Subject: New everyday foot for heavier users

Hello,

We fit lower-leg prostheses, and our heavier users ask for a foot that lets them walk downhill and over rough ground without fighting a stiff ankle. Please design an unpowered prosthetic foot with spring action and real ankle movement: a right foot, size 26. We expect to order 1,500 a year. It is a premium product, but it still has to be sensible to make.

The user weighs up to 116 kg, so allow 1,160 N standing. At push-off the ankle sees 136 N m. Under that moment it should have rolled forward by at least 15°, and at heel strike the toes should come down by at least 8°. It should feel soft at first and grow stiffer as the user leans forward, then give the energy back. We also want some sideways give on uneven ground. It must not click. It has to pass the ISO 10328 strength tests before anyone wears it.

It goes into our foot shell, which is 250 mm long and 76 mm wide at the ball inside, and is worn in shoes with a 10 mm heel. Many users wear sandals, so leave a gap of at least 7 mm beside the big toe. Floor to the top of the adapter may be 175 mm at most, and the bare foot may weigh 800 g.

On top it carries the usual male pyramid: 11.5 mm high, four faces 12 mm apart at the root and leaning outward by 15°, on a dome of 25 mm radius. The receiver grips it with four M8 set screws and must be able to tilt 7° each way.

The foot is used outdoors, gets wet with fresh water, and sees -15 to 50 °C.

Processes and suppliers are your choice.

Kind regards

---

Positions are in mm: x forward from the heel, z up from the floor.

**What one step asks**

1. **Loads.** The ankle takes 136 N m at push-off, reversing at heel strike, and the foot carries 1,160 N standing. At 18° of roll the ankle stores 136 × 0.31 / 2 = 21 J. The spring must return most of that.

**Where the ankle turns and what springs it**

2. **A pivoting ankle.** One bent blade from pyramid to toe is simplest, but nothing in it makes it stiffer as the user leans forward. A pivot with a coil spring behind it works, but 21 J at about 2 J/cm³ needs some 80 g of steel, while a springy forefoot is needed anyway. So I let the forefoot blades be the ankle's spring, through a link.

3. **Three blades, three pivots.** The sole blade meets the ground. The top blade carries main pivot A at (75, 83). The middle blade carries pivot C at (22, 37) on its tail. The housing turns on A, and a 91 mm link joins its rear arm, at B (28, 128), to C. Leaning forward pulls the tail up and closes the middle blade onto the top one, which shortens its free length and stiffens it. The sole's heel stays free to cushion heel strike.

4. **The link's lever.** The link runs 50 mm behind A at rest and about 42 mm at 17° forward. I allow 40 mm for the top blade's bending: 136 / 0.040 = 3.4 kN. A 35 mm lever would start at 3.9 kN. A 65 mm lever would put the link's cover behind the heel tip. With the user's weight added, A carries about 4.5 kN.

**Blades**

5. **Material.** Free over its whole 131 mm, the middle blade (7.5 thick, about 45 of solid width) would see 3,400 × 131 / 425 = 1,050 MPa. Closing on the top blade brings this to an estimated 700, with 590 in the top blade. Aluminium 7075 would yield, and steel is far too heavy. Carbon and epoxy laminate bears about 1,300 MPa once; its fatigue strength is still needed. I estimate 7.6 N m per degree.

6. **Shape.** The sole is 8 thick at the bolts, about 7 in the arch and 3 at its tips. All three blades are slit lengthwise by 2 mm, so that their halves can twist on uneven ground. The sole's slit runs into the sandal gap.

7. **Forefoot joint.** Two M6 bolts clamp the stack with 7 kN each. The sole's top follows the middle blade for 20 mm behind them. The full weight on the heel then prises each bolt with 1,160 × 115 / (2 × 20) = 3.3 kN. Nuts with sleeves through all three blades back up the friction.

**Joints that must not click**

8. **Main pivot.** A hardened 14 mm axle is pressed into the housing's cheeks and runs in two PTFE-lined bushes: 4,500 / (2 × 14 × 10.2) = 16 MPa. Their flanges leave 0.1 mm of play each side.

9. **Link.** Barrel and eyes are one piece of titanium, since a screwed-in eye could work loose under a reversing load. The 8 mm waists see 3,400 / 50 = 68 MPa. The eyes are the critical place, at an estimated 400 MPa; 830 is only the yield point, and fatigue has still to be worked out. Spherical bearings, loaded to 3.4 of their rated 7.2 kN, let the blades twist without binding the link.

10. **Clamps.** Drilling the blades for the pivots would load the laminate at its edges, so aluminium clamps carry them. At the top, a tenon on the blade butts into the clamp and takes A's thrust, and two M6 screws hold with 10 kN each against about 6 of prising. At the rear, two M5 screws hold with 7 kN against 2.

**Housing and pyramid**

11. **A separate pyramid.** If its neck took the whole moment it would see about 380 MPa at every step. Cut in one with an aluminium housing it would crack from fatigue, so it is a piece of its own, in titanium. Its shank is pressed into the housing, and an M8 screw from below holds it down.

12. **Housing temper.** The press fit stretches the housing across the plate's thickness, where 7075 is prone to stress corrosion. The housing is therefore T7351. The other 7075 pieces are T6.

**Making 1,500 a year**

- Blades: cured in a heated press, drilled and routed. The top blade's tab is milled true where it meets the clamp.
- Housing, clamps and plates: milled and anodised, with the pressed bores masked. Inner corners have cutter radii.
- Pyramid, link, nuts and posts: turned, then milled or drilled. Cone washers: turned only.
- Axle and pins: stainless 420, turned, hardened and ground.
- Clamp screws: titanium, headed, with rolled threads. Their 13 mm heads are wider than standard.
- Covers and caps: moulded TPU, soft enough for barbed pegs.
- Bought: bushes, spherical bearings, thrust washers, circlips, forefoot bolts, pyramid screw and M3 screws.
- There are no cables or hoses.

**Closing the loop: assembly and service**

1. Put the sleeve nuts into the sole from below.
2. Press the bearings into the link and pin its lower eye into the rear clamp. Then fit the middle blade, which hides that pin, with its plate and screws.
3. Press the bushes into the top clamp, push on its cover and bolt it to the top blade. Stack the blades.
4. Press the pyramid into the housing, tighten its screw and push on the housing cover.
5. Set the housing over the lug and the link with its thrust washers. Press in axle and upper pin with a forked shim in the side play, so that no fork is left pinched. Fit the circlips.
6. Only now tighten the forefoot bolts, so that the blades line up with the closed loop.
7. Fit the caps and the link cover.

Caps and link cover come off with hand tools. The pivots need a press, so they are workshop jobs.

**Check against the brief**

- Shell: met; 243 of 250 long and 68 of 76 wide.
- Height: met; 159 of 175 mm.
- Mass: about 720 g by estimate; to be weighed.
- Heel height: met. The bare pylon leans back 4°; a 10 mm heel over the 162 mm between heel and ball contact takes out 3.5°, and the receiver trims the rest.
- Sandal gap: met; about 9 mm (at least 7) at its narrowest, ahead of the rounded root.
- Pyramid: met; 11.5 high, 12 at the root, 15°, on a dome of 25 radius. 7° tilt: not shown; the flange lies inside the dome's sphere, but the receiver's rim must be checked against the deck.
- 15° forward: to be tested; 136 / 7.6 = 18° by estimate.
- 8° toes down: to be tested. At 10° the rear clamp is about 5 mm from the heel blade, which the heel's own bending may use up. That bending must be calculated first; if they touch, the clamp must get shallower and its screws shorter.
- Growing stiffness, energy return, sideways give: to be tested.
- Strength to ISO 10328: to be tested, above all the link's eyes and the housing's waist, which has no metal to spare. The standard's static loads exceed 136 N m, so both, and the blades, need their sums at those loads first.
- Clicking: to be tested; all pivots have close fits.
- Wet, -15 to 50 °C: the steel is stainless and the press fits stay tight at 50 °C. The caps are the main pivot's only seals, so grit is to be tested. Only anodising parts the aluminium clamps from wet carbon; an insulating layer isn't in the model yet.
- Cost: not costed.

Still open: only 3.5 mm of laminate remains outside the rear screws' seats, and its strength there must be shown before release. Trade-off I accept: the lower pin can't be reached without taking the middle blade off.

design.py (build123d, millimetres) builds the pieces and their assembly, and ends with product, the parts list, where each made piece names the folder of its shop programs. Its other words: bodies: what moves as one, the first standing still; joins: how the copies of a body hold; joints: a tree, each at 0 in the pose drawn; holds_by: the pair that keeps a setting, or hand, or load; loops: pins that close a linkage; order: each copy with the way it comes from, and how far; show: about six seconds of the product at work; flexes: a piece that bends as the hinge; carries: the load of its use; yearly: how many are made in a year; spec: the ratings, loads, sizes and flows of such a product; tolerances: datums, sizes and fits that matter, by piece. Part 1 of 2:

FILE: design.py
"""Passive prosthetic foot, right, size 26: three spring blades and a three-pivot ankle."""
import functools
import math

from build123d import *


# ---------------------------------------------------------------- forefoot stack
STACK_X, STACK_Z, STACK_SLOPE = 156.5, 9.7, 4  # top of the sole between the bolts; it falls toward the toes
BOLT_Y = 14.5
SOLE_T, MID_T, TOP_T = 8, 7.5, 7
STACK_FRONT, STACK_FLAT = 9.5, 6  # the blades lie flat on each other this far before and behind the bolts
STACK_HALF, STACK_CORNER = 24, 8
EDGE_R = 0.8  # rounded blade edges
SLIT_W, RELIEF_W = 2, 3.6
SLEEVE_HOLE = 9.7
PLY_T = 0.25  # a cured ply of prepreg
CURE_SHRINK = 0.01  # the laminate loses this much of its thickness and none of its length, so its bends close by the same share

# ---------------------------------------------------------------- sole blade, about the floor under its arch: (x, z) along its faces, (x, y, radius) round its plan
ARCH_X = 88
SOLE_UNDER = [(-96, 3), (-82, 0.9), (-67, 0), (-50, 1.9), (-35, 6.1), (-18, 8.5), (0, 9), (27, 6.8), (48, 3.7)]
SOLE_UNDER_TOE = [(95, 0), (117, 2), (138, 5.6), (162, 10)]  # the foot stands on its heel and its ball
SOLE_HEEL_TOP = [(-96, 6.2), (-82, 4.1), (-68, 3.6), (-52, 6.6), (-35, 12.8), (-18, 15.6), (0, 15.7), (24, 13.9)]
SOLE_TOE_TOP = [(98, 8.1), (127, 9.5), (162, 12.4)]
SOLE_FLAT = 10  # its top face runs straight this far before the bolts
SOLE_WEDGE = 3.5  # and follows the middle blade's bend through this angle: heel strike prises on a lever of 20 mm, with 3 kN a bolt
SOLE_PLAN = [(-89, 0, 60), (-85.5, -25.5, 14), (49, -23, 140), (98, -35.5, 70), (134, -25, 50), (156, 4.5, 6.5), (118, 9, 5.5),
             (118, 17.3, 1.5), (155, 17.3, 5), (154, 29.5, 6), (108, 38.5, 130), (43, 23, 160), (-85.5, 25.5, 14)]
SOLE_SLIT_START, SOLE_RELIEF_L = -45, 12
SLIT_BEND_X, SLIT_BEND_R, SLIT_BEND = 80, 29, 43  # the S-curve that leads to the sandal notch

# ---------------------------------------------------------------- middle blade and rear clamp, about pivot C
TAIL_SLOPE, MID_BEND_R, MID_STRAIGHT = 9.5, 230, 109
SEAT_Z = -6.7  # underside of the blade
TAIL_HALF = 22
TAIL_CORNERS = [(-11, 5, 0), (-4, 19, 4), (6, TAIL_HALF, 25)]
NOTCH_HALF, NOTCH_X, NOTCH_R = 14, 9.5, 3.5
MID_SLIT_START = 60
REAR_FRONT, REAR_CORNER = 24, 2
REAR_SCREW_X, REAR_SCREW_Y = 16.5, 14.5
REAR_SCREW_D, REAR_SCREW_PITCH, REAR_SCREW_HOLE = 5, 0.8, 5.5  # M5 in ISO 273 medium holes, 1.5 d from the edges of blade, plate and clamp
REAR_DEPTH, REAR_HEEL_R, REAR_NOSE_R = 16.3, 15, 4  # its underside lies level
SPIGOT_D, SPIGOT_H, SPIGOT_SEAT_D, SPIGOT_SEAT_L = 7.4, 2, 7.9, 2.4  # they locate the blade and lengthen the threads
EAR_R, EAR_GAP, EAR_TOE_Z = 9.5, 0.2, 5.5
PLATE_T, PLATE_FACET = 6, 3
EYE_SLOT_X, EYE_SLOT_R = 14, 3.5
HEEL_BEVEL, EAR_BEVEL = (235, 4, 80), (125, 2.5, 16)  # on the outer edges: the way it faces in the side view, its depth there, its radius
BEVEL_REACH, BEVEL_FLANK = 13, 5.5

# ---------------------------------------------------------------- top blade, and top clamp about pivot A (x across the tab, z along it)
TOP_BEND_R, TOP_SWEEP, HOOK_R, TAB_LEAN, TAB_L = 220, 24.6, 6, 35, 12
TOP_HALF = 21
TOP_SLIT_X, TOP_RELIEF_L = -84, 28
TAB_END = -15.5
TENON_END, TENON_HALF = -13.9, 16  # the middle of the tab runs on into the clamp and takes the pivot's thrust, so that its holes lie 1.5 d from its end
TENON_H, TAB_GAP, MORTISE_PLAY, MORTISE_R = TENON_END - TAB_END, 0.2, 0.3, 1.7  # the tab's shoulders, back and sides stay clear
CLAMP_HALF, CLAMP_FRONT, CLAMP_BACK, CLAMP_FOOT, CLAMP_TOP = 20.5, 11.5, -10.5, -29.5, -9
LUG_R, LUG_HALF, CHEEK_ROOM_R, CLAMP_BEVEL = 11.5, 11.2, 12.5, 1.2
TOP_SCREW_Y, TOP_SCREW_Z = 10.5, -23
TOP_SCREW_D, TOP_SCREW_PITCH, BACKING_HOLE, TAB_HOLE = 6, 1, 6.6, 6.4  # M6 in ISO 273 medium and fine holes: the screws set the clamp sideways
BACKING_FOOT, BACKING_SINK, BACKING_CORNER, BACKING_EDGE = -30.5, 2, 3, 1.5
BUMPER_T, BUMPER_HALF, BUMPER_FOOT, BUMPER_SHOULDER, TONGUE_HALF, TONGUE_TOP = 3.5, 19, -28, -10.5, 9.5, -1
TONGUE_T = 1.8
BUMPER_PEG, BUMPER_PEG_L, BUMPER_PEG_Z = 3, 6, (-19.5, -25.5)
TIP_ROOM_D, TIP_ROOM = 8, 0.8  # in the cover, for the tips of the screws

# ---------------------------------------------------------------- ankle housing, about pivot A (z along the pylon)
ARM_X, ARM_Z, FORK_R, FORK_HALF = -44, 48, 8.5, 17  # pivot B
DECK_Z = ARM_Z + FORK_R
FORK_SLOT_HALF, FORK_SLOT_X, FORK_SLOT_R = 6.1, -29, 5
CHEEK_R, CHEEK_HALF, CHEEK_GAP_HALF = 12, 23, 12.3
ARCH_R = -ARM_X - CHEEK_R
FRONT_LEAN, CROWN_R, CROWN_X = 17, 180, 11.9
FACET_X, FACET_Y = 9.4, 19.5  # the cover's corner facets run on down the cheeks: where they meet the side, and the front
SHOULDER_Z, SHOULDER_LEAN = 10.5, 10  # from here the cheeks lean in toward the cover
ROOF_R, WINDOW_Z, ROOF_CORNER = 14, 9.5, 3.175
COLLAR_X, COLLAR_R, COLLAR_BLEND_X, COLLAR_BLEND_R = -5.5, 21.5, -36.5, 35
COLLAR_Z, CHIN_X, CHIN_R = 53.5, 6, 13  # the seam above the cover, which dips at the front
LEDGE_Z, LEDGE_X, LEDGE_R, LEDGE_BLEND_R = 15.5, 0, 45, 3.175  # the seam below it
SEAM_FOOT, SEAM_HEAD, SEAM_R = (-36.5, 32), (-25.5, COLLAR_Z), 8  # the seam behind it
WAIST_X, WAIST_R = 6, 3.3  # front of the core under the cover
FLANK_X, FLANK_Y = 2.5, 13  # its front corners are stepped back, to clear the cover's
# pockets in its flanks, as outline and floor: shallow beside the pyramid's seat, deeper below and behind it
POCKETS = [([(-27, 50, 3.5), (-27, 39, 3.5), (-16, 30, 20), (-10, 20, 3.5), (9.5, 20, 3.5), (9.5, 50, 3.5)], FLANK_Y),
           ([(-18, 34.5, 3.5), (-9.5, 20.5, 3.5), (3, 20.5, 3.5), (3, 34.5, 3.5)], 9.5),
           ([(-26.5, 49.5, 3.5), (-26.5, 39.5, 3.5), (-19, 39.5, 3.5), (-19, 49.5, 3.5)], 7)]
PYLON_X, DOME_R, DOME_BASE_R, DOME_Z = -7, 25, 20.3, 64  # dome of the standard modular pyramid adapter
DOME_BLEND_R = 3.175
SEAT_D, SEAT_LEAD = 16, 1  # the bore that grips the pyramid's shank, with 5 of wall all round
SOCKET_W, SOCKET_R = 13, 3.5  # the square below it that keys the pyramid
SCREW_ROOM_W, PYRAMID_SCREW_HOLE = 14, 8.4  # its screw goes in from between the cheeks
CAP_SEAT_D, CAP_SEAT_DEPTH = 18.6, 1
PEG_D, PEG_L, PEG_HOLE_L, PEG_Y, PEG_Z = 5, 5, 5.5, 5.5, 27
DECK_EDGE, CHEEK_EDGE = 0.8, 1

# housing cover: z, half width at the seam behind, greatest half width, (x, y) of the two creases of the corner facet, x at the front
COVER_ROWS = [(10, 22, 23, (12, 22.7), (13.8, 21), 15.7), (16, 20.8, 22.2, (13, 21.9), (15.6, 19.6), 17.2),
              (24, 19, 21.5, (11.6, 20.9), (17.1, 17), 18.3), (32, 18.2, 21.2, (9.3, 20.4), (17.4, 13.8), 18.4),
              (40, 18, 21.1, (7, 20.2), (16.7, 11.3), 18), (48, 18, 21.4, (5, 20.1), (15, 9.9), 17),
              (56, 18, 21.7, (3.5, 20), (13, 9.5), 15.4)]
COVER_BACK_X, COVER_WALL, COVER_GAP = -38, 2.5, 0.15
PEG_BOSS_D, PEG_CORE_D, PEG_ROOT_X = 7.5, 2.5, 16.5

# ---------------------------------------------------------------- pyramid of the standard modular adapter
PYRAMID_H, PYRAMID_ROOT, PYRAMID_LEAN, PYRAMID_ROOT_R = 11.5, 12, 15, 2.5  # above the dome; its faces would meet the flange this far apart
PYRAMID_ROOT_D, PYRAMID_HEAD_D, PYRAMID_TOP_D, PYRAMID_BEVEL, PYRAMID_BORE = 15.5, 20, 15, 1.2, 6.8
PYRAMID_FLANGE_D = 22.5  # it lies flush in the dome, inside the sphere on which the receiver tilts its 7 degrees
PYRAMID_FLANGE_T, FLANGE_PLAY = 3, 0.2
# The shank is pressed into the housing, and carries the receiver's side force (4.4 kN at 136 N m) and its twist without play
SHANK_L, SHANK_PRESS, SHANK_ROOT_R, SHANK_NOSE = 22, 0.05, 0.8, 1.5
KEY_L, KEY_PLAY, KEY_R = 5, 0.12, 3.8  # the square at its end clocks it
# 22 N m gives the screw 16 kN; it has only to hold the flange down against the 9.3 kN with which the receiver's set screws lift the head
PYRAMID_SCREW_D, PYRAMID_SCREW_PITCH, PYRAMID_SCREW_L, SCREW_SEAT_Z = 8, 1.25, 30, 25
PYRAMID_FREE_D, PYRAMID_FREE_L, PYRAMID_THREAD_L = 9, 10, 14  # the bore is first free of thread, so that the screw can stretch

# ---------------------------------------------------------------- link, about pivot C (z toward pivot B)
LINK_L = 91
EYE_HALF, EYE_BLEND_R = 4.5, 6  # each eye is a ball between two flats, blended into its stem
UPPER_EYE_R, UPPER_SHOULDER = 11.5, 10.5
LOWER_EYE_R, LOWER_SHOULDER = 12, 12.5
BARREL_D, NECK_D, NECK_R, NECK_END = 14, 10, 2, 17.5  # a neck parts the barrel from the lower eye
LINK_RAMP = 60
WAIST_D, LINK_WAISTS = 8, [(24.5, 41.5), (48.5, 66)]  # barrel and eyes are one piece, so the bores stay 91 apart under a load that reverses at every step

# link cover: z, depth behind the axis, half width, half width at the far front
SLEEVE_ROWS = [(11, 9.6, 9.8, 7.5), (24, 10.2, 11.2, 8), (38, 11.3, 13, 8.5), (52, 12.3, 13.8, 8.7), (64, 12.1, 12.4, 8.7), (77, 10.4, 9.2, 8)]
SLEEVE_FRONT_X, SLEEVE_EDGE = 18, 0.8
SQUEEZE = 0.4  # its channel is this much narrower than the barrel
SLEEVE_SIDE = [(-16, 12.5, 0), (7.2, 12.9, 2.5), (12.6, 34.5, 120), (16.2, 61, 9), (6, 69.5, 30), (-16, 75.3, 0)]
POSTS = [(11.1, 60), (9.4, 35)]
POST_SEAT_Y, POST_SEAT_D, POST_HEAD_D, POST_HEAD_T, POST_BEVEL = 10, 6.2, 5.7, 1.6, 0.9
POST_D, POST_PLAY, POST_L = 4.7, 0.2, 2 * POST_SEAT_Y
POST_THREAD_D, POST_PITCH, POST_TAP_DRILL, POST_THREAD_L, POST_HOLE_L = 3, 0.5, 2.5, 7, 10
BACK_SCREW_Z, BACK_SEAT_X = (21, 45), -8.5  # two screws in its back hold it on the barrel
BACK_SCREW_HOLE, BACK_THREAD_L, BACK_HOLE_L = 3.4, 6, 8
TOMMY_D, TOMMY_Z = 2, -6  # a cross hole between the cover's lips holds the post while its screw is tightened

# ---------------------------------------------------------------- axle, pins, bushes, bearing
AXLE_D, AXLE_TIP_D, AXLE_BORE = 14, 10, 6
UNDERCUT_R, UNDERCUT_DEPTH = 0.5, 0.15  # rounds the root of its shoulder
PIN_D, PIN_TIP_D, PIN_SINK = 8, 7, 0.8
PRESS = {AXLE_D: 0.039, AXLE_TIP_D: 0.032, PIN_D: 0.032, PIN_TIP_D: 0.032}  # added to each pressed seat: s6 at its upper limit, which stays tight in the aluminium's H7 bores at 50 C
PLAY, NOSE = 0.03, 0.8  # taken off a journal, the taper on a tip
BALL_PRESS = 0.015  # m6 under the bearing's ball, at its upper limit
CLIP_T, CLIP_LUG, CLIP_BACK, CLIP_HOLE, CLIP_LUG_W, CLIP_GAP = 1, 3.3, 1.8, 1.5, 3, 2.4  # circlip DIN 471 10 x 1
CLIP_GROOVE_D, CLIP_GROOVE_W, CLIP_ROOM_D, CLIP_FLOOR, CLIP_Y = 9.6, 1.1, 17.2, 19.2, 19.3
RING_T, RING_LUG, RING_BACK, RING_HOLE, RING_OPEN = 0.8, 2.3, 1.1, 1, 80  # circlip DIN 472 8 x 0.8
RING_GROOVE_D, RING_GROOVE_W, RING_Y = 8.4, 0.9, 15
BUSH_WALL, BUSH_PRESS, BUSH_BEND_R = 1, 0.03, 0.8  # their seats are chamfered by the wall, to clear the bend
MAIN_BUSH_L, MAIN_BUSH_FLANGE = 12, 22  # 4.5 kN at push-off presses their linings with 16 MPa
BALL_D, BALL_W, RACE_D, RACE_W = 15.9, 12, 19, 9  # spherical plain bearing, ISO 12240-1 series K, 8 x 19 x 12: rated 7.2 kN, for the link's 3.4
EYE_BORE = RACE_D - 0.035  # P7 at its lower limit: only this fit holds the race
THRUST_BORE, THRUST_D, THRUST_T = 14, 20, 1.5  # the washers beside the upper eye, which keep the link from rolling
LEAD = 0.4  # lead-in of bores and shaft ends
CAP_D, CAP_T, CAP_CROWN, CAP_STEM_L, CAP_STEM_BORE = 18.3, 1.3, 0.5, 6, 3.6
BARB, CAP_BARB = 0.25, 0.3  # the barbs of soft pegs, and of the caps' thin stems, are this much larger than their holes

# ---------------------------------------------------------------- fasteners
CLAMP_HEAD_D, CLAMP_HEAD_T, CLAMP_HEAD_EDGE, CLAMP_SOCKET = 13, 5, 0.8, 5  # wider than the standard heads of their threads, so the screws are made
CLAMP_SCREW_L, CLAMP_THREAD_L, CLAMP_TIP, CLAMP_ROOT_R, CLAMP_SOCKET_DEPTH = 20, 11, 0.6, 0.25, 3  # the plain shank lies in the plate and the blade
BOLT_D, BOLT_L, COVER_SCREW_L = 6, 20, 6
WASHER_D, WASHER_TOP_D, WASHER_T, WASHER_RIM = 15.5, 12, 4.2, 0.6
WASHER_SEAT, WASHER_SEAT_D, WASHER_HOLE = 2.5, 10.8, 6.6
NUT_D, NUT_T, NUT_FLATS, NUT_SOLE_D = 19, 3, 17, 14.5
NUT_SINK, NUT_SEAT_PLAY, NUT_SEAT_R = 2.3, 0.3, 3.3  # the flange is keyed into the sole, and stays clear of the floor
NUT_L, NUT_PLAY = SOLE_T + MID_T + TOP_T - NUT_SINK - 0.5, 0.2  # the nut's sleeve
NUT_BORE, NUT_BORE_L = 6.5, 5  # free of thread, so that the bolt can stretch


def frame(x, z, lean=0):
    """A place in the side view, tipped forward by lean."""
    return Pos(x, 0, z) * Rot(0, lean, 0)


def side(place, x=0, z=0):
    """The point (x, z) of a place, in the side view."""
    point = (place * Pos(x, 0, z)).position
    return point.X, point.Z


def heading(lean):
    return math.cos(math.radians(lean)), -math.sin(math.radians(lean))


def swing(radius, angle):
    """From a place on a blade to the place further back, round a bend that curls upward."""
    return frame(0, radius, angle) * frame(0, -radius)


# The blades carry pivots A and C; the link's length then sets the housing.
STACK = frame(STACK_X, STACK_Z, STACK_SLOPE)
TAIL = STACK * frame(-STACK_FLAT, 0) * swing(MID_BEND_R, TAIL_SLOPE - STACK_SLOPE) * frame(-MID_STRAIGHT, -SEAT_Z)
SOLE, MIDDLE = frame(ARCH_X, 0), TAIL * frame(MID_STRAIGHT, SEAT_Z)  # the middle blade's origin lies under the start of its bend
STACK_ON_SOLE, STACK_ON_MIDDLE, TAIL_ON_MIDDLE = SOLE.inverse() * STACK, MIDDLE.inverse() * STACK, MIDDLE.inverse() * TAIL
TOP = STACK * frame(0, MID_T)
HOOK_SWEEP = 90 + TAB_LEAN - STACK_SLOPE - TOP_SWEEP
HOOK = TOP * frame(-STACK_FLAT, 0) * swing(TOP_BEND_R, TOP_SWEEP) * frame(0, HOOK_R + TOP_T, -TOP_SWEEP)  # the top blade's origin is the centre of its hook
TOP_ON_HOOK = HOOK.inverse() * TOP


def top_stations(opened=0):
    """Places along the top blade's underside: bolts, start of the long bend, start of the hook, root and end of the tab. Its bends may be opened by a share, at the same length."""
    def bend(radius, angle):
        return swing((radius - TOP_T / 2) / (1 - opened) + TOP_T / 2, angle * (1 - opened))
    start = frame(0, 0, TOP_SWEEP) * frame(0, -HOOK_R - TOP_T)
    flat, root = start * bend(TOP_BEND_R, -TOP_SWEEP), start * bend(HOOK_R + TOP_T, HOOK_SWEEP)
    return [flat * frame(STACK_FLAT, 0), flat, start, root, root * frame(-TAB_L, 0)]


TAB_ON_HOOK = top_stations()[-1] * frame(TAB_END, TOP_T / 2, -90)
TAB = HOOK * TAB_ON_HOOK
PIVOT_A, PIVOT_C = side(TAB), side(TAIL)
SPAN, ARM = math.dist(PIVOT_A, PIVOT_C), math.hypot(ARM_X, ARM_Z)
LINK_LEAN = math.degrees(math.atan2(PIVOT_A[0] - PIVOT_C[0], PIVOT_A[1] - PIVOT_C[1]) - math.acos((SPAN**2 + LINK_L**2 - ARM**2) / (2 * SPAN * LINK_L)))
LINK = frame(*PIVOT_C, LINK_LEAN)
PIVOT_B = side(LINK, 0, LINK_L)
HOUSING_LEAN = math.degrees(math.atan2(PIVOT_B[0] - PIVOT_A[0], PIVOT_B[1] - PIVOT_A[1]) - math.atan2(ARM_X, ARM_Z))
HOUSING = frame(*PIVOT_A, HOUSING_LEAN)

HANG = (Align.CENTER, Align.CENTER, Align.MAX)
FAR = 100  # a cut that goes right through
TO_FAR, TO_NEAR = Rot(-90, 0, 0), Rot(90, 0, 0)  # a turned piece's z toward +y, toward -y


def rounded(corners):
    """A sketch through (x, y, radius) corners."""
    area = sum(a[0] * b[1] - b[0] * a[1] for a, b in zip(corners, corners[1:] + corners[:1]))
    with BuildSketch() as sketch:
        Polygon(*[corner[:2] for corner in (corners if area > 0 else corners[::-1])], align=None)
        for x, y, radius in corners:
            if radius:
                fillet(sketch.vertices().sort_by_distance((x, y, 0))[0], radius)
    return sketch.sketch


def disc(d, x=0, y=0):
    with BuildSketch() as sketch:
        with Locations((x, y)):
            Circle(d / 2)
    return sketch.sketch


def both_sides(corners):
    """Corners of one half, followed by their mirror images across the x axis."""
    return corners + [(x, -y, radius) for x, y, radius in corners[::-1]]


def across(sketch, y0, y1):
    """A side-view sketch as a solid from y0 to y1."""
    return extrude(Pos(0, y0, 0) * (Plane.XZ * sketch), y1 - y0, dir=(0, 1, 0), mode=Mode.PRIVATE)


def upright(sketch, z0, z1):
    """A plan sketch as a solid from z0 to z1."""
    return extrude(Pos(0, 0, z0) * sketch, z1 - z0, dir=(0, 0, 1), mode=Mode.PRIVATE)


def half_section(profile):
    return rounded([(*point, 0)[:3] for point in profile])


def turned(profile):
    """A solid of revolution about z through (radius, z) points; a third number rounds that corner."""
    with BuildPart() as part:
        with BuildSketch(Plane.XZ):
            add(half_section(profile))
        revolve(axis=Axis.Z)
    return part.part


def cross_bore(d, y0, y1, lead=LEAD):
    """The room of a bore along y, with a lead-in at each end."""
    r, y0, y1 = d / 2, min(y0, y1), max(y0, y1)
    return Rot(-90, 0, 0) * turned([(0, y0), (r + lead, y0), (r, y0 + lead), (r, y1 - lead), (r + lead, y1), (0, y1)])


def square(width, radius):
    return rounded(both_sides([(-width / 2, width / 2, radius), (width / 2, width / 2, radius)]))


def barbed(d, length, barb=BARB):
    """(radius, z) up the outside of a soft peg for a hole of d: two barbs, from its tip to its root at z = 0."""
    r, crest, pitch = d / 2, (d + barb) / 2, (length - 1) / 2
    return [(r - 0.5, -length)] + [point for k in (1, 2) for z in [k * pitch - length] for point in ((crest, z - 0.9), (crest, z - 0.3), (r, z))] + [(r, 0)]


def sharp_edges(part):
    """Edges at which two faces meet at an angle."""
    found = []
    for edge in part.edges():
        faces = [face for face in part.faces() if any(edge.is_same(other) for other in face.edges())]
        if len(faces) == 2 and faces[0].normal_at(edge @ 0.5).get_angle(faces[1].normal_at(edge @ 0.5)) > 30:
            found.append(edge)
    return found


# ================================================================ blades
# The blades are carbon and epoxy prepreg, cured at 130 C in a heated press: a core of plies along the blade between two woven faces, 97 GPa in bending.
# They wedge on each other and give 7.6 N m a degree; 136 N m bends the middle blade with 700 MPa and the top one with 590, of about 1300 that the laminate bears.
def sole_profile():
    way = heading(STACK_SLOPE)
    flat = [side(STACK_ON_SOLE, x) for x in (-STACK_FLAT, SOLE_FLAT)]
    wedge = side(STACK_ON_SOLE * frame(-STACK_FLAT, 0) * swing(MID_BEND_R, SOLE_WEDGE))
    seat = [side(STACK_ON_SOLE, x, -SOLE_T) for x in (-NUT_D / 2, NUT_D / 2)]
    with BuildSketch() as sketch:
        with BuildLine():
            Spline(*SOLE_UNDER, seat[0], tangents=(heading(10), way))
            Line(*seat)
            Spline(seat[1], *SOLE_UNDER_TOE, tangents=(way, heading(-11)))
            Line(SOLE_UNDER_TOE[-1], SOLE_TOE_TOP[-1])
            Spline(*SOLE_HEEL_TOP, wedge, tangents=(heading(10), heading(STACK_SLOPE + SOLE_WEDGE)))
            TangentArc(flat[0], wedge, tangent=heading(STACK_SLOPE + 180))
            Line(*flat)
            Spline(flat[1], *SOLE_TOE_TOP, tangents=(way, heading(-6)))
            Line(SOLE_UNDER[0], SOLE_HEEL_TOP[0])
        make_face()
    return sketch.sketch


def sole_slit_path():
    with BuildLine() as path:
        run = Line((SOLE_SLIT_START, 0), (SLIT_BEND_X, 0))
        bend = JernArc(run @ 1, run % 1, SLIT_BEND_R, SLIT_BEND)
        back = JernArc(bend @ 1, bend % 1, SLIT_BEND_R, -SLIT_BEND)
        Line(back @ 1, back @ 1 + (back % 1) * SLIT_W)
    return path.wire()


def relief(x, length):
    """The wider rear end of a slit."""
    return rounded(both_sides([(x - RELIEF_W / 2, RELIEF_W / 2, 1.7), (x + length - 5, RELIEF_W / 2, 10), (x + length + 2, 0.5, 0)]))


def sole_slit():
    with BuildSketch() as sketch:
        SlotArc(sole_slit_path(), SLIT_W)
        add(relief(SOLE_SLIT_START, SOLE_RELIEF_L))
    return sketch.sketch


def straight_slit(x0, x1, length):
    with BuildSketch() as sketch:
        add(rounded(both_sides([(x0, SLIT_W / 2, 0), (x1, SLIT_W / 2, 0)])))
        add(relief(x0, length))
    return sketch.sketch


def bolt_places(stack):
    return [stack * Pos(0, y, 0) for y in (-BOLT_Y, BOLT_Y)]


def nut_seat():
    with BuildSketch() as sketch:
        Circle((NUT_D + NUT_SEAT_PLAY) / 2)
        Rectangle(FAR, NUT_FLATS + NUT_SEAT_PLAY, mode=Mode.INTERSECT)
        fillet([corner for corner in sketch.vertices() if abs(corner.Y) > 1], NUT_SEAT_R)
    return sketch.sketch


NUT_PLACES = bolt_places(STACK_ON_SOLE * frame(0, NUT_SINK - SOLE_T))


@functools.cache
def make_sole_blade():
    with BuildPart() as blade:
        add(across(sole_profile(), -FAR, FAR))
        add(upright(rounded(SOLE_PLAN), -FAR, FAR), mode=Mode.INTERSECT)
        fillet(sharp_edges(blade.part), EDGE_R)
        add(upright(sole_slit(), -FAR, FAR), mode=Mode.SUBTRACT)
        with Locations(*NUT_PLACES):
            add(upright(nut_seat(), -SOLE_T, 0), mode=Mode.SUBTRACT)
            add(turned([(0, 0), (SLEEVE_HOLE / 2 + LEAD, 0), (SLEEVE_HOLE / 2, LEAD), (SLEEVE_HOLE / 2, SOLE_T), (0, SOLE_T)]), mode=Mode.SUBTRACT)
    return blade.part


MID_FRONT = side(STACK_ON_MIDDLE, STACK_FRONT, MID_T / 2)[0]
MID_BACK = TAIL_CORNERS[0][0] - MID_STRAIGHT
FROM_TAIL = Pos(-MID_STRAIGHT, 0)  # a plan about pivot C, on the blade


def middle_profile(margin=6):
    with BuildSketch() as sketch:
        with BuildLine():
            ends = []
            for rise in (0, MID_T):
                run = Line((MID_BACK - margin, rise), (0, rise))
                bend = TangentArc(run @ 1, side(STACK_ON_MIDDLE, -STACK_FLAT, rise), tangent=(1, 0))
                ends.append((run @ 0, Line(bend @ 1, side(STACK_ON_MIDDLE, STACK_FRONT + margin, rise)) @ 1))
            for lower, upper in zip(*ends):
                Line(lower, upper)
        make_face()
    return sketch.sketch


def middle_plan():
    tail = [(x - MID_STRAIGHT, y, radius) for x, y, radius in TAIL_CORNERS]
    return rounded(both_sides(tail + [(-MID_STRAIGHT / 2, TAIL_HALF, 1000), (MID_FRONT, STACK_HALF, STACK_CORNER)]))


def notch(gap=0):
    """The fork in the blade's tail, which the ears of the rear clamp fill."""
    return rounded(both_sides([(-FAR, NOTCH_HALF - gap, 0), (NOTCH_X - gap, NOTCH_HALF - gap, NOTCH_R)]))


def eye_slot():
    return rounded(both_sides([(-FAR, FORK_SLOT_HALF, 0), (EYE_SLOT_X, FORK_SLOT_HALF, EYE_SLOT_R)]))


def middle_slit():
    return straight_slit(MID_SLIT_START - MID_STRAIGHT, MID_FRONT + 5, SOLE_RELIEF_L)


REAR_SCREWS = [(REAR_SCREW_X, y) for y in (-REAR_SCREW_Y, REAR_SCREW_Y)]
SPIGOT_SEATS = [TAIL_ON_MIDDLE * Pos(x, y, SEAT_Z) * Rot(180, 0, 0) for x, y in REAR_SCREWS]


@functools.cache
def make_middle_blade():
    with BuildPart() as blade:
        add(across(middle_profile(), -FAR, FAR))
        add(upright(middle_plan(), -FAR, FAR), mode=Mode.INTERSECT)
        fillet([edge for edge in sharp_edges(blade.part) if edge.center().X > MID_BACK + 0.1], EDGE_R)
        for cut in (FROM_TAIL * (notch() + eye_slot()), middle_slit()):
            add(upright(cut, -FAR, FAR), mode=Mode.SUBTRACT)
        with Locations(*SPIGOT_SEATS):
            Cylinder(REAR_SCREW_HOLE / 2, FAR, mode=Mode.SUBTRACT)
            add(turned([(0, 0), (SPIGOT_SEAT_D / 2, 0), (SPIGOT_SEAT_D / 2, -SPIGOT_SEAT_L), (0, -SPIGOT_SEAT_L - 0.3 * SPIGOT_SEAT_D)]), mode=Mode.SUBTRACT)
        with Locations(*bolt_places(STACK_ON_MIDDLE)):
            Cylinder(SLEEVE_HOLE / 2, FAR, mode=Mode.SUBTRACT)
    return blade.part


def top_profile(margin=6):
    bolts, *bends, end = top_stations()
    stations = [bolts * frame(STACK_FRONT + margin, 0), *bends, end * frame(-TENON_H, 0)]
    with BuildSketch() as sketch:
        with BuildLine():
            for rise in (0, TOP_T):
                points = [side(station, 0, rise) for station in stations]
                line = Line(*points[0:2])
                bend = TangentArc(*points[1:3], tangent=line % 1)
                TangentArc(*points[2:4], tangent=bend % 1)
                Line(*points[3:5])
            for station in (stations[0], stations[-1]):
                Line(side(station), side(station, 0, TOP_T))
        make_face()
    return sketch.sketch


FROM_BOLTS = Pos(TOP_ON_HOOK.position.X, 0)  # a plan about the bolts, on the blade


def top_plan():
    return FROM_BOLTS * rounded(both_sides([(-FAR - 20, TOP_HALF, 0), (TOP_SLIT_X + 10, TOP_HALF, 500), (STACK_FRONT, STACK_HALF, STACK_CORNER)]))


def top_slit():
    return FROM_BOLTS * straight_slit(TOP_SLIT_X, STACK_FRONT + 3, TOP_RELIEF_L)


TOP_SCREWS = [Pos(0, y, TOP_SCREW_Z) * Rot(0, -90, 0) for y in (-TOP_SCREW_Y, TOP_SCREW_Y)]


@functools.cache
def make_top_blade():
    with BuildPart() as blade:
        add(across(top_profile(), -FAR, FAR))
        add(upright(top_plan(), -FAR, FAR), mode=Mode.INTERSECT)
        tab_end = Plane(TAB_ON_HOOK * Pos(0, 0, TENON_END))
        fillet([edge for edge in sharp_edges(blade.part) if abs(tab_end.to_local_coords(edge.center()).Z) > 0.1], EDGE_R)
        shoulder_room = rounded([(-TOP_T, TAB_END - TAB_GAP, 0), (TOP_T, TAB_END - TAB_GAP, 0), (TOP_T, 0, 0), (-TOP_T, 0, 0)])
        add([TAB_ON_HOOK * across(shoulder_room, way * TENON_HALF, way * FAR) for way in (-1, 1)], mode=Mode.SUBTRACT)
        add(upright(top_slit(), -FAR, FAR), mode=Mode.SUBTRACT)
        with Locations(*bolt_places(TOP_ON_HOOK)):
            Cylinder(SLEEVE_HOLE / 2, FAR, mode=Mode.SUBTRACT)
        with Locations(*[TAB_ON_HOOK * screw for screw in TOP_SCREWS]):
            Cylinder(TAB_HOLE / 2, 2 * TOP_T, mode=Mode.SUBTRACT)
    return blade.part


# ================================================================ rear clamp
EAR_HALF = NOTCH_HALF - EAR_GAP


def rear_plan():
    return rounded(both_sides(TAIL_CORNERS + [(REAR_FRONT, TAIL_HALF, REAR_CORNER)]))


def rear_profile():
    level = frame(0, 0, -TAIL_SLOPE)
    reach = math.degrees(math.atan2(EAR_TOE_Z, NOTCH_X)) + math.degrees(math.acos(EAR_R / math.hypot(NOTCH_X, EAR_TOE_Z)))
    nose_z = REAR_FRONT * math.tan(math.radians(TAIL_SLOPE)) - REAR_DEPTH / math.cos(math.radians(TAIL_SLOPE))
    with BuildSketch() as sketch:
        with BuildLine():
            ear = CenterArc((0, 0), EAR_R, reach, 180 + TAIL_SLOPE - reach)
            Polyline(ear @ 1, side(level, -EAR_R, -REAR_DEPTH), (REAR_FRONT, nose_z), (REAR_FRONT, SEAT_Z + SPIGOT_H + 1), (NOTCH_X, SEAT_Z + SPIGOT_H + 1), (NOTCH_X, EAR_TOE_Z), ear @ 0)
        make_face()
        fillet(sketch.vertices().sort_by_distance((*side(level, -EAR_R, -REAR_DEPTH), 0))[0], REAR_HEEL_R)
        fillet(sketch.vertices().sort_by_distance((REAR_FRONT, nose_z, 0))[0], REAR_NOSE_R)
    return sketch.sketch


def rear_bevels():
    """Each bevel as (place of its axis, with x toward it; radius on the face; half width at that face)."""
    heel = side(frame(0, 0, -TAIL_SLOPE), REAR_HEEL_R - EAR_R, REAR_HEEL_R - REAR_DEPTH)
    return [(frame(*centre, -facing) * frame(edge - depth - radius, 0), radius, half)
            for centre, edge, (facing, depth, radius), half in ((heel, REAR_HEEL_R, HEEL_BEVEL, TAIL_HALF), ((0, 0), EAR_R, EAR_BEVEL, EAR_HALF))]


def bevel_cut(radius, half):
    """About z, to both sides of x."""
    sweep = math.degrees(BEVEL_REACH / radius)
    with BuildPart() as cut:
        with BuildSketch(Plane.XZ.rotated((0, 0, -sweep))):
            add(half_section([(radius - 1, half + 1), (radius + BEVEL_FLANK, half + 1), (radius + BEVEL_FLANK, half - BEVEL_FLANK)]))
        revolve(axis=Axis.Z, revolution_arc=2 * sweep)
    return cut.part


@functools.cache
def make_rear_clamp():
    with BuildPart() as clamp:
        add(upright(rear_plan(), -FAR, SEAT_Z))
        add(upright(rear_plan() & notch(EAR_GAP), SEAT_Z, FAR))
        add(across(rear_profile(), -FAR, FAR), mode=Mode.INTERSECT)
        add([place * turn * bevel_cut(radius, half) for place, radius, half in rear_bevels() for turn in (TO_NEAR, TO_FAR)], mode=Mode.SUBTRACT)
        add([upright(disc(SPIGOT_D, x, y), SEAT_Z, SEAT_Z + SPIGOT_H) for x, y in REAR_SCREWS])
        add(upright(eye_slot(), -FAR, FAR), mode=Mode.SUBTRACT)
        add(across(disc(PIN_TIP_D), -FAR, 0), mode=Mode.SUBTRACT)
        add(Rot(-90, 0, 0) * turned([(0, 0), (PIN_D / 2, 0), (PIN_D / 2, EAR_HALF - LEAD), (PIN_D / 2 + LEAD, EAR_HALF), (0, EAR_HALF)]), mode=Mode.SUBTRACT)
        with Locations(*REAR_SCREWS):
            Cylinder(REAR_SCREW_D / 2, FAR, mode=Mode.SUBTRACT)
    return clamp.part


def plate_facet_line():
    """Where the facet on a rear corner of the plate meets its top face, for y > 0."""
    (x0, y0, _), (x1, y1, _) = TAIL_CORNERS[1:]
    return (x0, y0 - PLATE_FACET), (x1 + PLATE_FACET, y1 - 0.5)


@functools.cache
def make_rear_plate():
    (x0, y0), (x1, y1) = plate_facet_line()
    way = Vector(x1 - x0, y1 - y0).normalized()
    facet = Plane((x0, y0, PLATE_T), way, (-way.Y, way.X, 1))
    with BuildPart() as plate:
        add(upright(rear_plan(), 0, PLATE_T))
        chamfer(plate.edges().group_by(Axis.Z)[-1], LEAD)
        for cut in (notch(), eye_slot()):
            add(upright(cut, -FAR, FAR), mode=Mode.SUBTRACT)
        split(bisect_by=facet, keep=Keep.BOTTOM)
        split(bisect_by=Plane((x0, -y0, PLATE_T), z_dir=(-way.Y, -way.X, 1)), keep=Keep.BOTTOM)
        with Locations(*REAR_SCREWS):
            Cylinder(REAR_SCREW_HOLE / 2, FAR, mode=Mode.SUBTRACT)
    return plate.part


# ================================================================ top clamp
def clamp_profile():
    with BuildSketch() as sketch:
        add(rounded([(CLAMP_BACK, TAB_END, 0), (TOP_T / 2, TAB_END, 0), (TOP_T / 2, CLAMP_FOOT, 1.5), (CLAMP_FRONT, CLAMP_FOOT, 1),
                     (CLAMP_FRONT, 0, 0), (CLAMP_BACK, 0, 0)]))
        Circle(LUG_R)
        fillet(sketch.vertices().sort_by_distance((CLAMP_BACK, -LUG_R / 2, 0))[0], 8)
    return sketch.sketch


def cheek_room():
    """What is cut from both sides of the top clamp to leave its lug."""
    with BuildSketch() as sketch:
        Circle(CHEEK_ROOM_R)
        add(rounded([(-FAR, CLAMP_TOP, 0), (FAR, CLAMP_TOP, 0), (FAR, FAR, 0), (-FAR, FAR, 0)]))
    return sketch.sketch


def clamp_bevels():
    """What is cut from its two front edges, beside the cover."""
    corner = rounded([(CLAMP_FRONT - CLAMP_BEVEL - 1, CLAMP_HALF + 1, 0), (CLAMP_FRONT + 1, CLAMP_HALF + 1, 0), (CLAMP_FRONT + 1, CLAMP_HALF - CLAMP_BEVEL - 1, 0)])
    return corner + mirror(corner, Plane.XZ, mode=Mode.PRIVATE)


def mortise():
    """For the tenon of the blade's tab; its front wall is the blade's seat."""
    half = TENON_HALF + MORTISE_PLAY + MORTISE_R
    return rounded(both_sides([(-TOP_T / 2 - MORTISE_PLAY, half, MORTISE_R), (TOP_T / 2, half, MORTISE_R)]))


@functools.cache
def make_top_clamp():
    with BuildPart() as clamp:
        add(across(clamp_profile(), -CLAMP_HALF, CLAMP_HALF))
        for way in (-1, 1):
            add(across(cheek_room(), way * LUG_HALF, way * FAR), mode=Mode.SUBTRACT)
        add([upright(clamp_bevels(), -FAR, FAR), upright(mortise(), TAB_END, TENON_END)], mode=Mode.SUBTRACT)
        add(cross_bore(AXLE_D + 2 * BUSH_WALL, -LUG_HALF, LUG_HALF, BUSH_WALL), mode=Mode.SUBTRACT)
        with Locations(*TOP_SCREWS):
            Cylinder(TOP_SCREW_D / 2, FAR, mode=Mode.SUBTRACT)
        with Locations(*[frame(0, z, 90) for z in BUMPER_PEG_Z]):
            Cylinder(BUMPER_PEG / 2, FAR, mode=Mode.SUBTRACT)
    return clamp.part


BACKING_T = -CLAMP_BACK - TOP_T / 2
BACKING_SINK_D = CLAMP_HEAD_D + 0.5


def backing_plan(past=0):
    """About the screws' centres; x runs up the tab."""
    return rounded(both_sides([(BACKING_FOOT - TOP_SCREW_Z - 0.3, CLAMP_HALF, BACKING_CORNER), (TAB_END - TOP_SCREW_Z - 0.1 + past, CLAMP_HALF, 0)]))


@functools.cache
def make_backing_plate():
    with BuildPart() as plate:
        add(upright(backing_plan(), 0, BACKING_T))
        fillet(plate.edges().group_by(Axis.Z)[-1].sort_by(Axis.X)[:-1], BACKING_EDGE)
        with Locations(*[(0, y, BACKING_T) for y in (-TOP_SCREW_Y, TOP_SCREW_Y)]):
            CounterBoreHole(BACKING_HOLE / 2, BACKING_SINK_D / 2, BACKING_SINK)
    return plate.part


def bumper_plan():
    """Seen from the front; x runs down the tab."""
    return rounded(both_sides([(-TONGUE_TOP, TONGUE_HALF, 3.5), (-BUMPER_SHOULDER, TONGUE_HALF, 2), (-BUMPER_SHOULDER, BUMPER_HALF, 3.5), (-BUMPER_FOOT, BUMPER_HALF, 4)]))


@functools.cache
def make_clamp_cover():
    with BuildPart() as cover:
        extrude(bumper_plan(), BUMPER_T + 1, taper=3)
        add(across(rounded([(-TONGUE_TOP - 1, 0, 0), (FAR, 0, 0), (FAR, BUMPER_T, 0), (-BUMPER_SHOULDER, BUMPER_T, 70), (-TONGUE_TOP - 1, TONGUE_T, 0)]), -FAR, FAR), mode=Mode.INTERSECT)
        fillet([edge for edge in sharp_edges(cover.part) if edge.center().Z > 1], 1.4)
        with Locations(*[(-z, 0) for z in BUMPER_PEG_Z]):
            add(turned([(0, -BUMPER_PEG_L), *barbed(BUMPER_PEG, BUMPER_PEG_L), (0, 0)]))
        with Locations(*[(-TOP_SCREW_Z, y) for y in (-TOP_SCREW_Y, TOP_SCREW_Y)]):
            Cylinder(TIP_ROOM_D / 2, 2 * TIP_ROOM, mode=Mode.SUBTRACT)
    return cover.part


# ================================================================ ankle housing
FRONT_VIEW = Rot(0, FRONT_LEAN, 0)  # the cheeks' front and the slot between them lean forward


def ledge(gap=0):
    """The lower seam, from behind the housing to before it."""
    with BuildLine() as line:
        flat = Line((COVER_BACK_X - 10, LEDGE_Z + gap + (1 if gap else 0)), (LEDGE_X, LEDGE_Z + gap))
        JernArc(flat @ 1, (1, 0), LEDGE_R, -30)
    return line.wire()


def housing_profile():
    front = [side(FRONT_VIEW, CHEEK_R, z) for z in (0, 20)]
    with BuildSketch() as sketch:
        with BuildLine():
            Polyline((ARM_X, DECK_Z), (front[1][0], DECK_Z), front[1], front[0])
            CenterArc((0, 0), CHEEK_R, 180, 180 - FRONT_LEAN)
            Line((-CHEEK_R, 0), (-CHEEK_R, ARM_Z - FORK_R - ARCH_R))
            CenterArc((ARM_X, ARM_Z - FORK_R - ARCH_R), ARCH_R, 0, 90)
            CenterArc((ARM_X, ARM_Z), FORK_R, 90, 180)
        make_face()
    return sketch.sketch


def deck_plan():
    """The round collar under the dome, running out into the fork."""
    reach = math.hypot(COLLAR_X - COLLAR_BLEND_X, FORK_HALF)
    angle = math.degrees(math.atan2(FORK_HALF, COLLAR_BLEND_X - COLLAR_X) - math.acos(COLLAR_R / reach))
    with BuildSketch() as sketch:
        with BuildLine():
            collar = CenterArc((COLLAR_X, 0), COLLAR_R, -angle, 2 * angle)
            back = ARM_X - FORK_R - 5
            Polyline(collar @ 1, (COLLAR_BLEND_X, FORK_HALF), (back, FORK_HALF), (back, -FORK_HALF), (COLLAR_BLEND_X, -FORK_HALF), collar @ 0)
        make_face()
        fillet(sketch.vertices().group_by(Axis.X)[1], COLLAR_BLEND_R)
    return sketch.sketch


def recess():
    """The band round the housing's waist that its cover fills."""
    with BuildSketch() as sketch:
        with BuildLine():
            lower = add(ledge())
            chin = JernArc((CHIN_X, COLLAR_Z), (1, 0), CHIN_R, -80)
            Polyline(chin @ 0, SEAM_HEAD, SEAM_FOOT, ledge() @ 0)
            Line(chin @ 1, ledge() @ 1)
        make_face()
        fillet(sketch.vertices().sort_by_distance((*SEAM_HEAD, 0))[0], SEAM_R)
    return sketch.sketch


def waist_cut(x=WAIST_X):
    """What is cut ahead of the core."""
    with BuildSketch() as sketch:
        add(recess())
        with Locations((x, 0)):
            Rectangle(FAR, 2 * FAR, align=(Align.MIN, Align.CENTER), mode=Mode.INTERSECT)
        fillet(sketch.vertices().group_by(Axis.X)[0], WAIST_R)
    return sketch.sketch


def fork_slot():
    return rounded(both_sides([(-FAR, FORK_SLOT_HALF, 0), (FORK_SLOT_X, FORK_SLOT_HALF, FORK_SLOT_R)]))


DOME_CENTRE_Z = DECK_Z - math.sqrt(DOME_R**2 - DOME_BASE_R**2)
DOME_FOOT_R = math.sqrt((DOME_R + DOME_BLEND_R)**2 - (DECK_Z + DOME_BLEND_R - DOME_CENTRE_Z)**2)
SEAT_TOP = DOME_Z - PYRAMID_FLANGE_T
SEAT_FLOOR = SEAT_TOP - SHANK_L - 0.8
SOCKET_FLOOR = SEAT_FLOOR - KEY_L
PEGS = [Pos(0, y, 0) * frame(WAIST_X, PEG_Z, 90) for y in (-PEG_Y, PEG_Y)]


def screw_room():
    """For the head of the pyramid's screw; it is open to the back, and drains."""
    with BuildSketch() as sketch:
        with Locations((PYLON_X - SCREW_ROOM_W / 2, 0)):
            SlotCenterToCenter(SCREW_ROOM_W, SCREW_ROOM_W)
    return sketch.sketch

def socket_room():
    """From the dome's top down: the seat of the flange, the bore for the shank, the square for the key, and the hole for the screw."""
    flange, r = (PYRAMID_FLANGE_D + FLANGE_PLAY) / 2, SEAT_D / 2
    with BuildPart() as room:
        add(turned([(0, FAR), (flange, FAR), (flange, SEAT_TOP), (r + SEAT_LEAD, SEAT_TOP), (r, SEAT_TOP - SEAT_LEAD), (r, SEAT_FLOOR), (0, SEAT_FLOOR)]))
        add(upright(square(SOCKET_W, SOCKET_R), SOCKET_FLOOR, SEAT_FLOOR))
        add(upright(disc(PYRAMID_SCREW_HOLE), 0, SOCKET_FLOOR))
    return room.part


def crown_plan():
    """What is cut from before the cheeks, in the leaning view: their crown, and a facet on each corner."""
    brow = CROWN_X - CROWN_R + math.sqrt(CROWN_R**2 - FACET_Y**2)
    back = FACET_X - (brow - FACET_X) * (30 - CHEEK_HALF) / (CHEEK_HALF - FACET_Y)
    with BuildSketch() as sketch:
        with BuildLine():
            ThreePointArc((brow, -FACET_Y), (CROWN_X, 0), (brow, FACET_Y))
            Polyline((brow, FACET_Y), (back, 30), (30, 30), (30, -30), (back, -30), (brow, -FACET_Y))
        make_face()
    return sketch.sketch


def lengthwise(sketch, x0, x1):
    """A (y, z) sketch and its mirror image, as solids from x0 to x1."""
    solid = extrude(Plane.YZ.offset(x0) * sketch, x1 - x0, dir=(1, 0, 0), mode=Mode.PRIVATE)
    return [solid, mirror(solid, Plane.XZ, mode=Mode.PRIVATE)]


def shoulder():
    """What is cut from the top of a cheek, seen from the front."""
    run = 15 * math.tan(math.radians(SHOULDER_LEAN))
    return rounded([(CHEEK_HALF + run, SHOULDER_Z - 15, 0), (CHEEK_HALF + run, SHOULDER_Z + 15, 0), (CHEEK_HALF - run, SHOULDER_Z + 15, 0)])


def ledge_blend(y, z, radius):
    """The round in the corner between the core's flank at y and the ledge at z, seen from the front."""
    return rounded([(y - 1, z - 2, 0), (y + radius, z - 2, 0), (y + radius, z + radius, 0), (y - 1, z + radius, 0)]) - disc(2 * radius, y + radius, z + radius)


SPLIT_Z = LEDGE_Z + 3


@functools.cache
def housing_head():
    with BuildPart() as head:
        add([across(housing_profile(), -FAR, FAR), Pos(PYLON_X, 0, 0) * dome()])
        add(upright(deck_plan(), SPLIT_Z, FAR), mode=Mode.INTERSECT)
        fillet([edge for edge in sharp_edges(head.part) if SPLIT_Z + 0.1 < edge.center().Z < DOME_Z - 0.1], DECK_EDGE)
    return head.part


@functools.cache
def housing_foot():
    with BuildPart() as foot:
        add(across(housing_profile(), -CHEEK_HALF, CHEEK_HALF))
        split(bisect_by=Plane.XY.offset(SPLIT_Z), keep=Keep.BOTTOM)
        fillet([edge for edge in sharp_edges(foot.part) if edge.center().Z < SPLIT_Z - 0.1], CHEEK_EDGE)
        add([*lengthwise(shoulder(), -FAR, FAR), FRONT_VIEW * upright(crown_plan(), -30, 30)], mode=Mode.SUBTRACT)
    return foot.part


@functools.cache
def make_ankle_housing():
    with BuildPart() as housing:
        add([housing_head(), housing_foot()])
        for way in (-1, 1):
            add(across(recess(), way * FORK_HALF, way * FAR) - lengthwise(ledge_blend(FORK_HALF, LEDGE_Z, LEDGE_BLEND_R), -FAR, FAR), mode=Mode.SUBTRACT)
            add(across(waist_cut(FLANK_X), way * FLANK_Y, way * FAR), mode=Mode.SUBTRACT)
            for outline, floor in POCKETS:
                add(across(rounded(outline), way * floor, way * FORK_HALF), mode=Mode.SUBTRACT)
        add(across(waist_cut(), -FAR, FAR), mode=Mode.SUBTRACT)
        add(FRONT_VIEW * roof_room(), mode=Mode.SUBTRACT)
        add(upright(fork_slot(), LEDGE_Z, FAR), mode=Mode.SUBTRACT)
        add([Pos(PYLON_X, 0, 0) * socket_room(), upright(screw_room(), 0, SCREW_SEAT_Z)], mode=Mode.SUBTRACT)
        floor = CHEEK_HALF - CAP_SEAT_DEPTH
        add([cross_bore(AXLE_D, 0, floor), across(disc(AXLE_TIP_D), -floor, 0), across(disc(CLIP_ROOM_D), -floor, -CLIP_FLOOR)], mode=Mode.SUBTRACT)
        for way, pin in ((1, PIN_D), (-1, PIN_TIP_D)):
            add(across(disc(CAP_SEAT_D), way * floor, way * FAR), mode=Mode.SUBTRACT)
            add(Pos(ARM_X, 0, ARM_Z) * cross_bore(pin, 0, way * FORK_HALF), mode=Mode.SUBTRACT)
        add(across(disc(RING_GROOVE_D, ARM_X, ARM_Z), RING_Y, RING_Y + RING_GROOVE_W), mode=Mode.SUBTRACT)
        with Locations(*PEGS):
            Cylinder(PEG_D / 2, PEG_HOLE_L, align=HANG, mode=Mode.SUBTRACT)
    return housing.part


def roof_room():
    with BuildPart() as room:
        add(across(rounded([(-30, -30, 0), (30, -30, 0), (30, WINDOW_Z, 0), (-30, WINDOW_Z, 0)]), -CHEEK_GAP_HALF, CHEEK_GAP_HALF))
        fillet(room.edges().filter_by(Axis.X).group_by(Axis.Z)[-1], ROOF_CORNER)
        with BuildPart() as drum:
            Cylinder(ROOF_R, 2 * CHEEK_GAP_HALF, rotation=(90, 0, 0))
            fillet(drum.edges().filter_by(GeomType.CIRCLE), ROOF_CORNER)
    return room.part


def dome():
    """The sphere on which the receiver sits, blended into the deck."""
    with BuildPart() as part:
        with BuildSketch(Plane.XZ):
            with BuildLine():
                foot = math.degrees(math.acos(DOME_FOOT_R / (DOME_R + DOME_BLEND_R)))
                ball = CenterArc((0, DOME_CENTRE_Z), DOME_R, foot, math.degrees(math.asin((DOME_Z - DOME_CENTRE_Z) / DOME_R)) - foot)
                TangentArc((DOME_FOOT_R, DECK_Z), ball @ 0, tangent=(-1, 0))
                Polyline(ball @ 1, (0, DOME_Z), (0, DECK_Z), (DOME_FOOT_R, DECK_Z))
            make_face()
        revolve(axis=Axis.Z)
    return part.part


def cover_section(row, inset=0):
    """One level of the housing cover's skin; it is widest beside the dome, where the mould parts."""
    z, back, half, (x1, y1), (x2, y2), front = row
    half, front = half - inset, front - inset
    flank, brow = (x1 - 0.4 * inset, y1 - inset), (x2 - inset, y2 - 0.4 * inset)
    edges = []
    for way in (-1, 1):
        at = lambda x, y: Vector(x, way * y, z)
        between = lambda a, b, f: (a[0] + (b[0] - a[0]) * f, a[1] + (b[1] - a[1]) * f)
        widest = (COLLAR_X, half)
        a, b, c, d = between(flank, widest, 0.15), between(flank, brow, 0.3), between(flank, brow, 0.7), between(brow, (front, 0), 0.15)
        edges += [Edge.make_bezier(at(COVER_BACK_X, back - inset), at(COLLAR_X - 10, half - 0.3), at(*widest)),
                  Edge.make_line(at(*widest), at(*a)), Edge.make_bezier(at(*a), at(*flank), at(*b)),
                  Edge.make_line(at(*b), at(*c)), Edge.make_bezier(at(*c), at(*brow), at(*d))]
    edges.append(Edge.make_bezier(Vector(d[0], -d[1], z), Vector(2 * front - d[0], 0, z), Vector(d[0], d[1], z)))
    edges.append(Edge.make_line((COVER_BACK_X, inset - back, z), (COVER_BACK_X, back - inset, z)))
    return Wire(edges)


@functools.cache
def cover_skin():
    return Solid.make_loft([cover_section(row) for row in COVER_ROWS])


def cover_band():
    """The cover's side view: the recess less a seam, with draft toward the mould's parting."""
    crest = COLLAR_Z - COVER_GAP
    with BuildSketch() as sketch:
        with BuildLine():
            add(ledge(COVER_GAP))
            chin = JernArc((CHIN_X - 0.5, crest - 0.2), heading(1), CHIN_R, -79)
            head = (SEAM_HEAD[0] + 0.1, crest - 0.3)
            Polyline(chin @ 0, (COLLAR_X, crest), head, (SEAM_FOOT[0] + 0.3, SEAM_FOOT[1]), ledge(COVER_GAP) @ 0)
            Line(chin @ 1, ledge(COVER_GAP) @ 1)
        make_face()
        fillet(sketch.vertices().sort_by_distance((*head, 0))[0], SEAM_R)
        with Locations((ARM_X, ARM_Z - FORK_R - ARCH_R)):
            Circle(ARCH_R, mode=Mode.SUBTRACT)
    return sketch.faces().sort_by(SortBy.AREA)[-1]


def cover_room():
    """The inside, which widens toward the back for draft."""
    def level(row):
        z, _, _, _, (x2, y2), front = row
        half, nose = FORK_HALF + COVER_GAP, front - COVER_WALL - 0.6
        corners = [(COVER_BACK_X - 5, half + 0.45, 0), (CHIN_X + (56 - z) / 14, half, 2), (nose, y2 - 3.5, 2)]
        return Pos(0, 0, z) * rounded(both_sides(corners)).face().outer_wire()
    rows = [(COVER_ROWS[0][0] - 1, *COVER_ROWS[0][1:]), *COVER_ROWS[1:-1], (COVER_ROWS[-1][0] + 1, *COVER_ROWS[-1][1:])]
    blends = lengthwise(ledge_blend(FORK_HALF + 0.6, LEDGE_Z + 0.4, LEDGE_BLEND_R), COVER_BACK_X - 5, FLANK_X + WAIST_R)
    return Solid.make_loft([level(row) for row in rows]) + blends


def cover_pegs():
    boss, core, root = PEG_BOSS_D / 2, PEG_CORE_D / 2, PEG_ROOT_X - WAIST_X
    peg = turned([(core + 0.2, -PEG_L), *barbed(PEG_D, PEG_L), (boss - 0.3, 0), (boss, root), (0, root), (0, root - 2), (core, root - 2)])
    return [place * peg for place in PEGS]


@functools.cache
def make_housing_cover():
    with BuildPart() as cover:
        add(cover_skin())
        add(across(cover_band(), -FAR, FAR), mode=Mode.INTERSECT)
        add(cover_room(), mode=Mode.SUBTRACT)
        add(cover_pegs())
    return cover.part


SHANK_END = -PYRAMID_FLANGE_T - SHANK_L
KEY_W, KEY_END = SOCKET_W - KEY_PLAY, SHANK_END - KEY_L
THREAD_START = KEY_END + PYRAMID_FREE_L


def shank_profile(stock=0):
    """From its tapered nose up to the flange's rim."""
    r, under = (SEAT_D + SHANK_PRESS) / 2 + stock, -PYRAMID_FLANGE_T - stock
    return [(r - 0.2, SHANK_END), (r, SHANK_END + SHANK_NOSE), (r, under, SHANK_ROOT_R), (PYRAMID_FLANGE_D / 2, under)]


def head_profile():
    """From the flange's rim up; z = 0 is the top of the dome."""
    return [(PYRAMID_FLANGE_D / 2, 0), (PYRAMID_ROOT_D / 2, 0, PYRAMID_ROOT_R), (PYRAMID_HEAD_D / 2, PYRAMID_H - PYRAMID_BEVEL), (PYRAMID_TOP_D / 2, PYRAMID_H)]


def pyramid_face():
    """What is cut from one side of the head."""
    high = 2 * PYRAMID_H
    return rounded([(PYRAMID_ROOT / 2, 0, PYRAMID_ROOT_R), (FAR, 0, 0), (FAR, high, 0), (PYRAMID_ROOT / 2 + high * math.tan(math.radians(PYRAMID_LEAN)), high, 0)])


@functools.cache
def make_pyramid():
    free, thread, bore, thread_end = PYRAMID_FREE_D / 2, PYRAMID_SCREW_D / 2, PYRAMID_BORE / 2, THREAD_START + PYRAMID_THREAD_L
    with BuildPart() as pyramid:
        add([turned([(0, SHANK_END), *shank_profile(), *head_profile(), (0, PYRAMID_H)]), upright(square(KEY_W, KEY_R), KEY_END, SHANK_END)])
        chamfer(pyramid.edges().group_by(Axis.Z)[0], 2 * LEAD)
        with PolarLocations(0, 4):
            add(across(pyramid_face(), -FAR, FAR), mode=Mode.SUBTRACT)
        add(turned([(0, KEY_END), (free, KEY_END), (free, THREAD_START), (thread, THREAD_START + 0.2), (thread, thread_end), (bore, thread_end),
                    (bore, PYRAMID_H - LEAD), (bore + LEAD, PYRAMID_H), (0, PYRAMID_H)]), mode=Mode.SUBTRACT)
    return pyramid.part


# ================================================================ pivots
def shaft_profile(d, journal, tip, gap_half, half, end):
    """Pressed into both walls of a fork: the head at -half, then the journal, and a smaller tip behind a shoulder."""
    head, journal, small = (d + PRESS[d]) / 2, journal / 2, (tip + PRESS[tip]) / 2
    return [(head - LEAD, -half), (head, LEAD - half), (head, -gap_half - 0.5), (journal, -gap_half - 0.3), (journal, gap_half - 0.2), (journal - 0.2, gap_half),
            (small, gap_half), (small, end - NOSE), (small - 0.3, end)]


def solid_shaft(profile):
    return turned([*profile, (0, profile[-1][1]), (0, profile[0][1])])


AXLE_HALF, LOWER_PIN_HALF = CHEEK_HALF - CAP_SEAT_DEPTH - 0.2, EAR_HALF - 0.3
AXLE = shaft_profile(AXLE_D, AXLE_D - PLAY, AXLE_TIP_D, CHEEK_GAP_HALF, AXLE_HALF, AXLE_HALF)
UPPER_PIN = shaft_profile(PIN_D, PIN_D + BALL_PRESS, PIN_TIP_D, FORK_SLOT_HALF, RING_Y - 0.1, FORK_HALF - PIN_SINK)
LOWER_PIN = shaft_profile(PIN_D, PIN_D + BALL_PRESS, PIN_TIP_D, FORK_SLOT_HALF, LOWER_PIN_HALF, LOWER_PIN_HALF)


def make_main_axle():
    """Its shoulder and a circlip hold it in the near cheek."""
    with BuildPart() as axle:
        add(solid_shaft(AXLE))
        add(TO_NEAR * cross_bore(AXLE_BORE, -AXLE_HALF, AXLE_HALF), mode=Mode.SUBTRACT)
        with BuildSketch(Plane.XZ):
            with Locations((AXLE_TIP_D / 2 - UNDERCUT_DEPTH + UNDERCUT_R, CHEEK_GAP_HALF + UNDERCUT_R)):
                Circle(UNDERCUT_R)
        revolve(axis=Axis.Z, mode=Mode.SUBTRACT)
        add(turned([(CLIP_GROOVE_D / 2, CLIP_Y), (AXLE_D, CLIP_Y), (AXLE_D, CLIP_Y + CLIP_GROOVE_W), (CLIP_GROOVE_D / 2, CLIP_Y + CLIP_GROOVE_W)]), mode=Mode.SUBTRACT)
    return axle.part


def make_upper_pin():
    """It lies between its shoulder and a circlip in the far wall."""
    return solid_shaft(UPPER_PIN)


def make_lower_pin():
    """The tails of the middle blade cover both its ends."""
    return solid_shaft(LOWER_PIN)
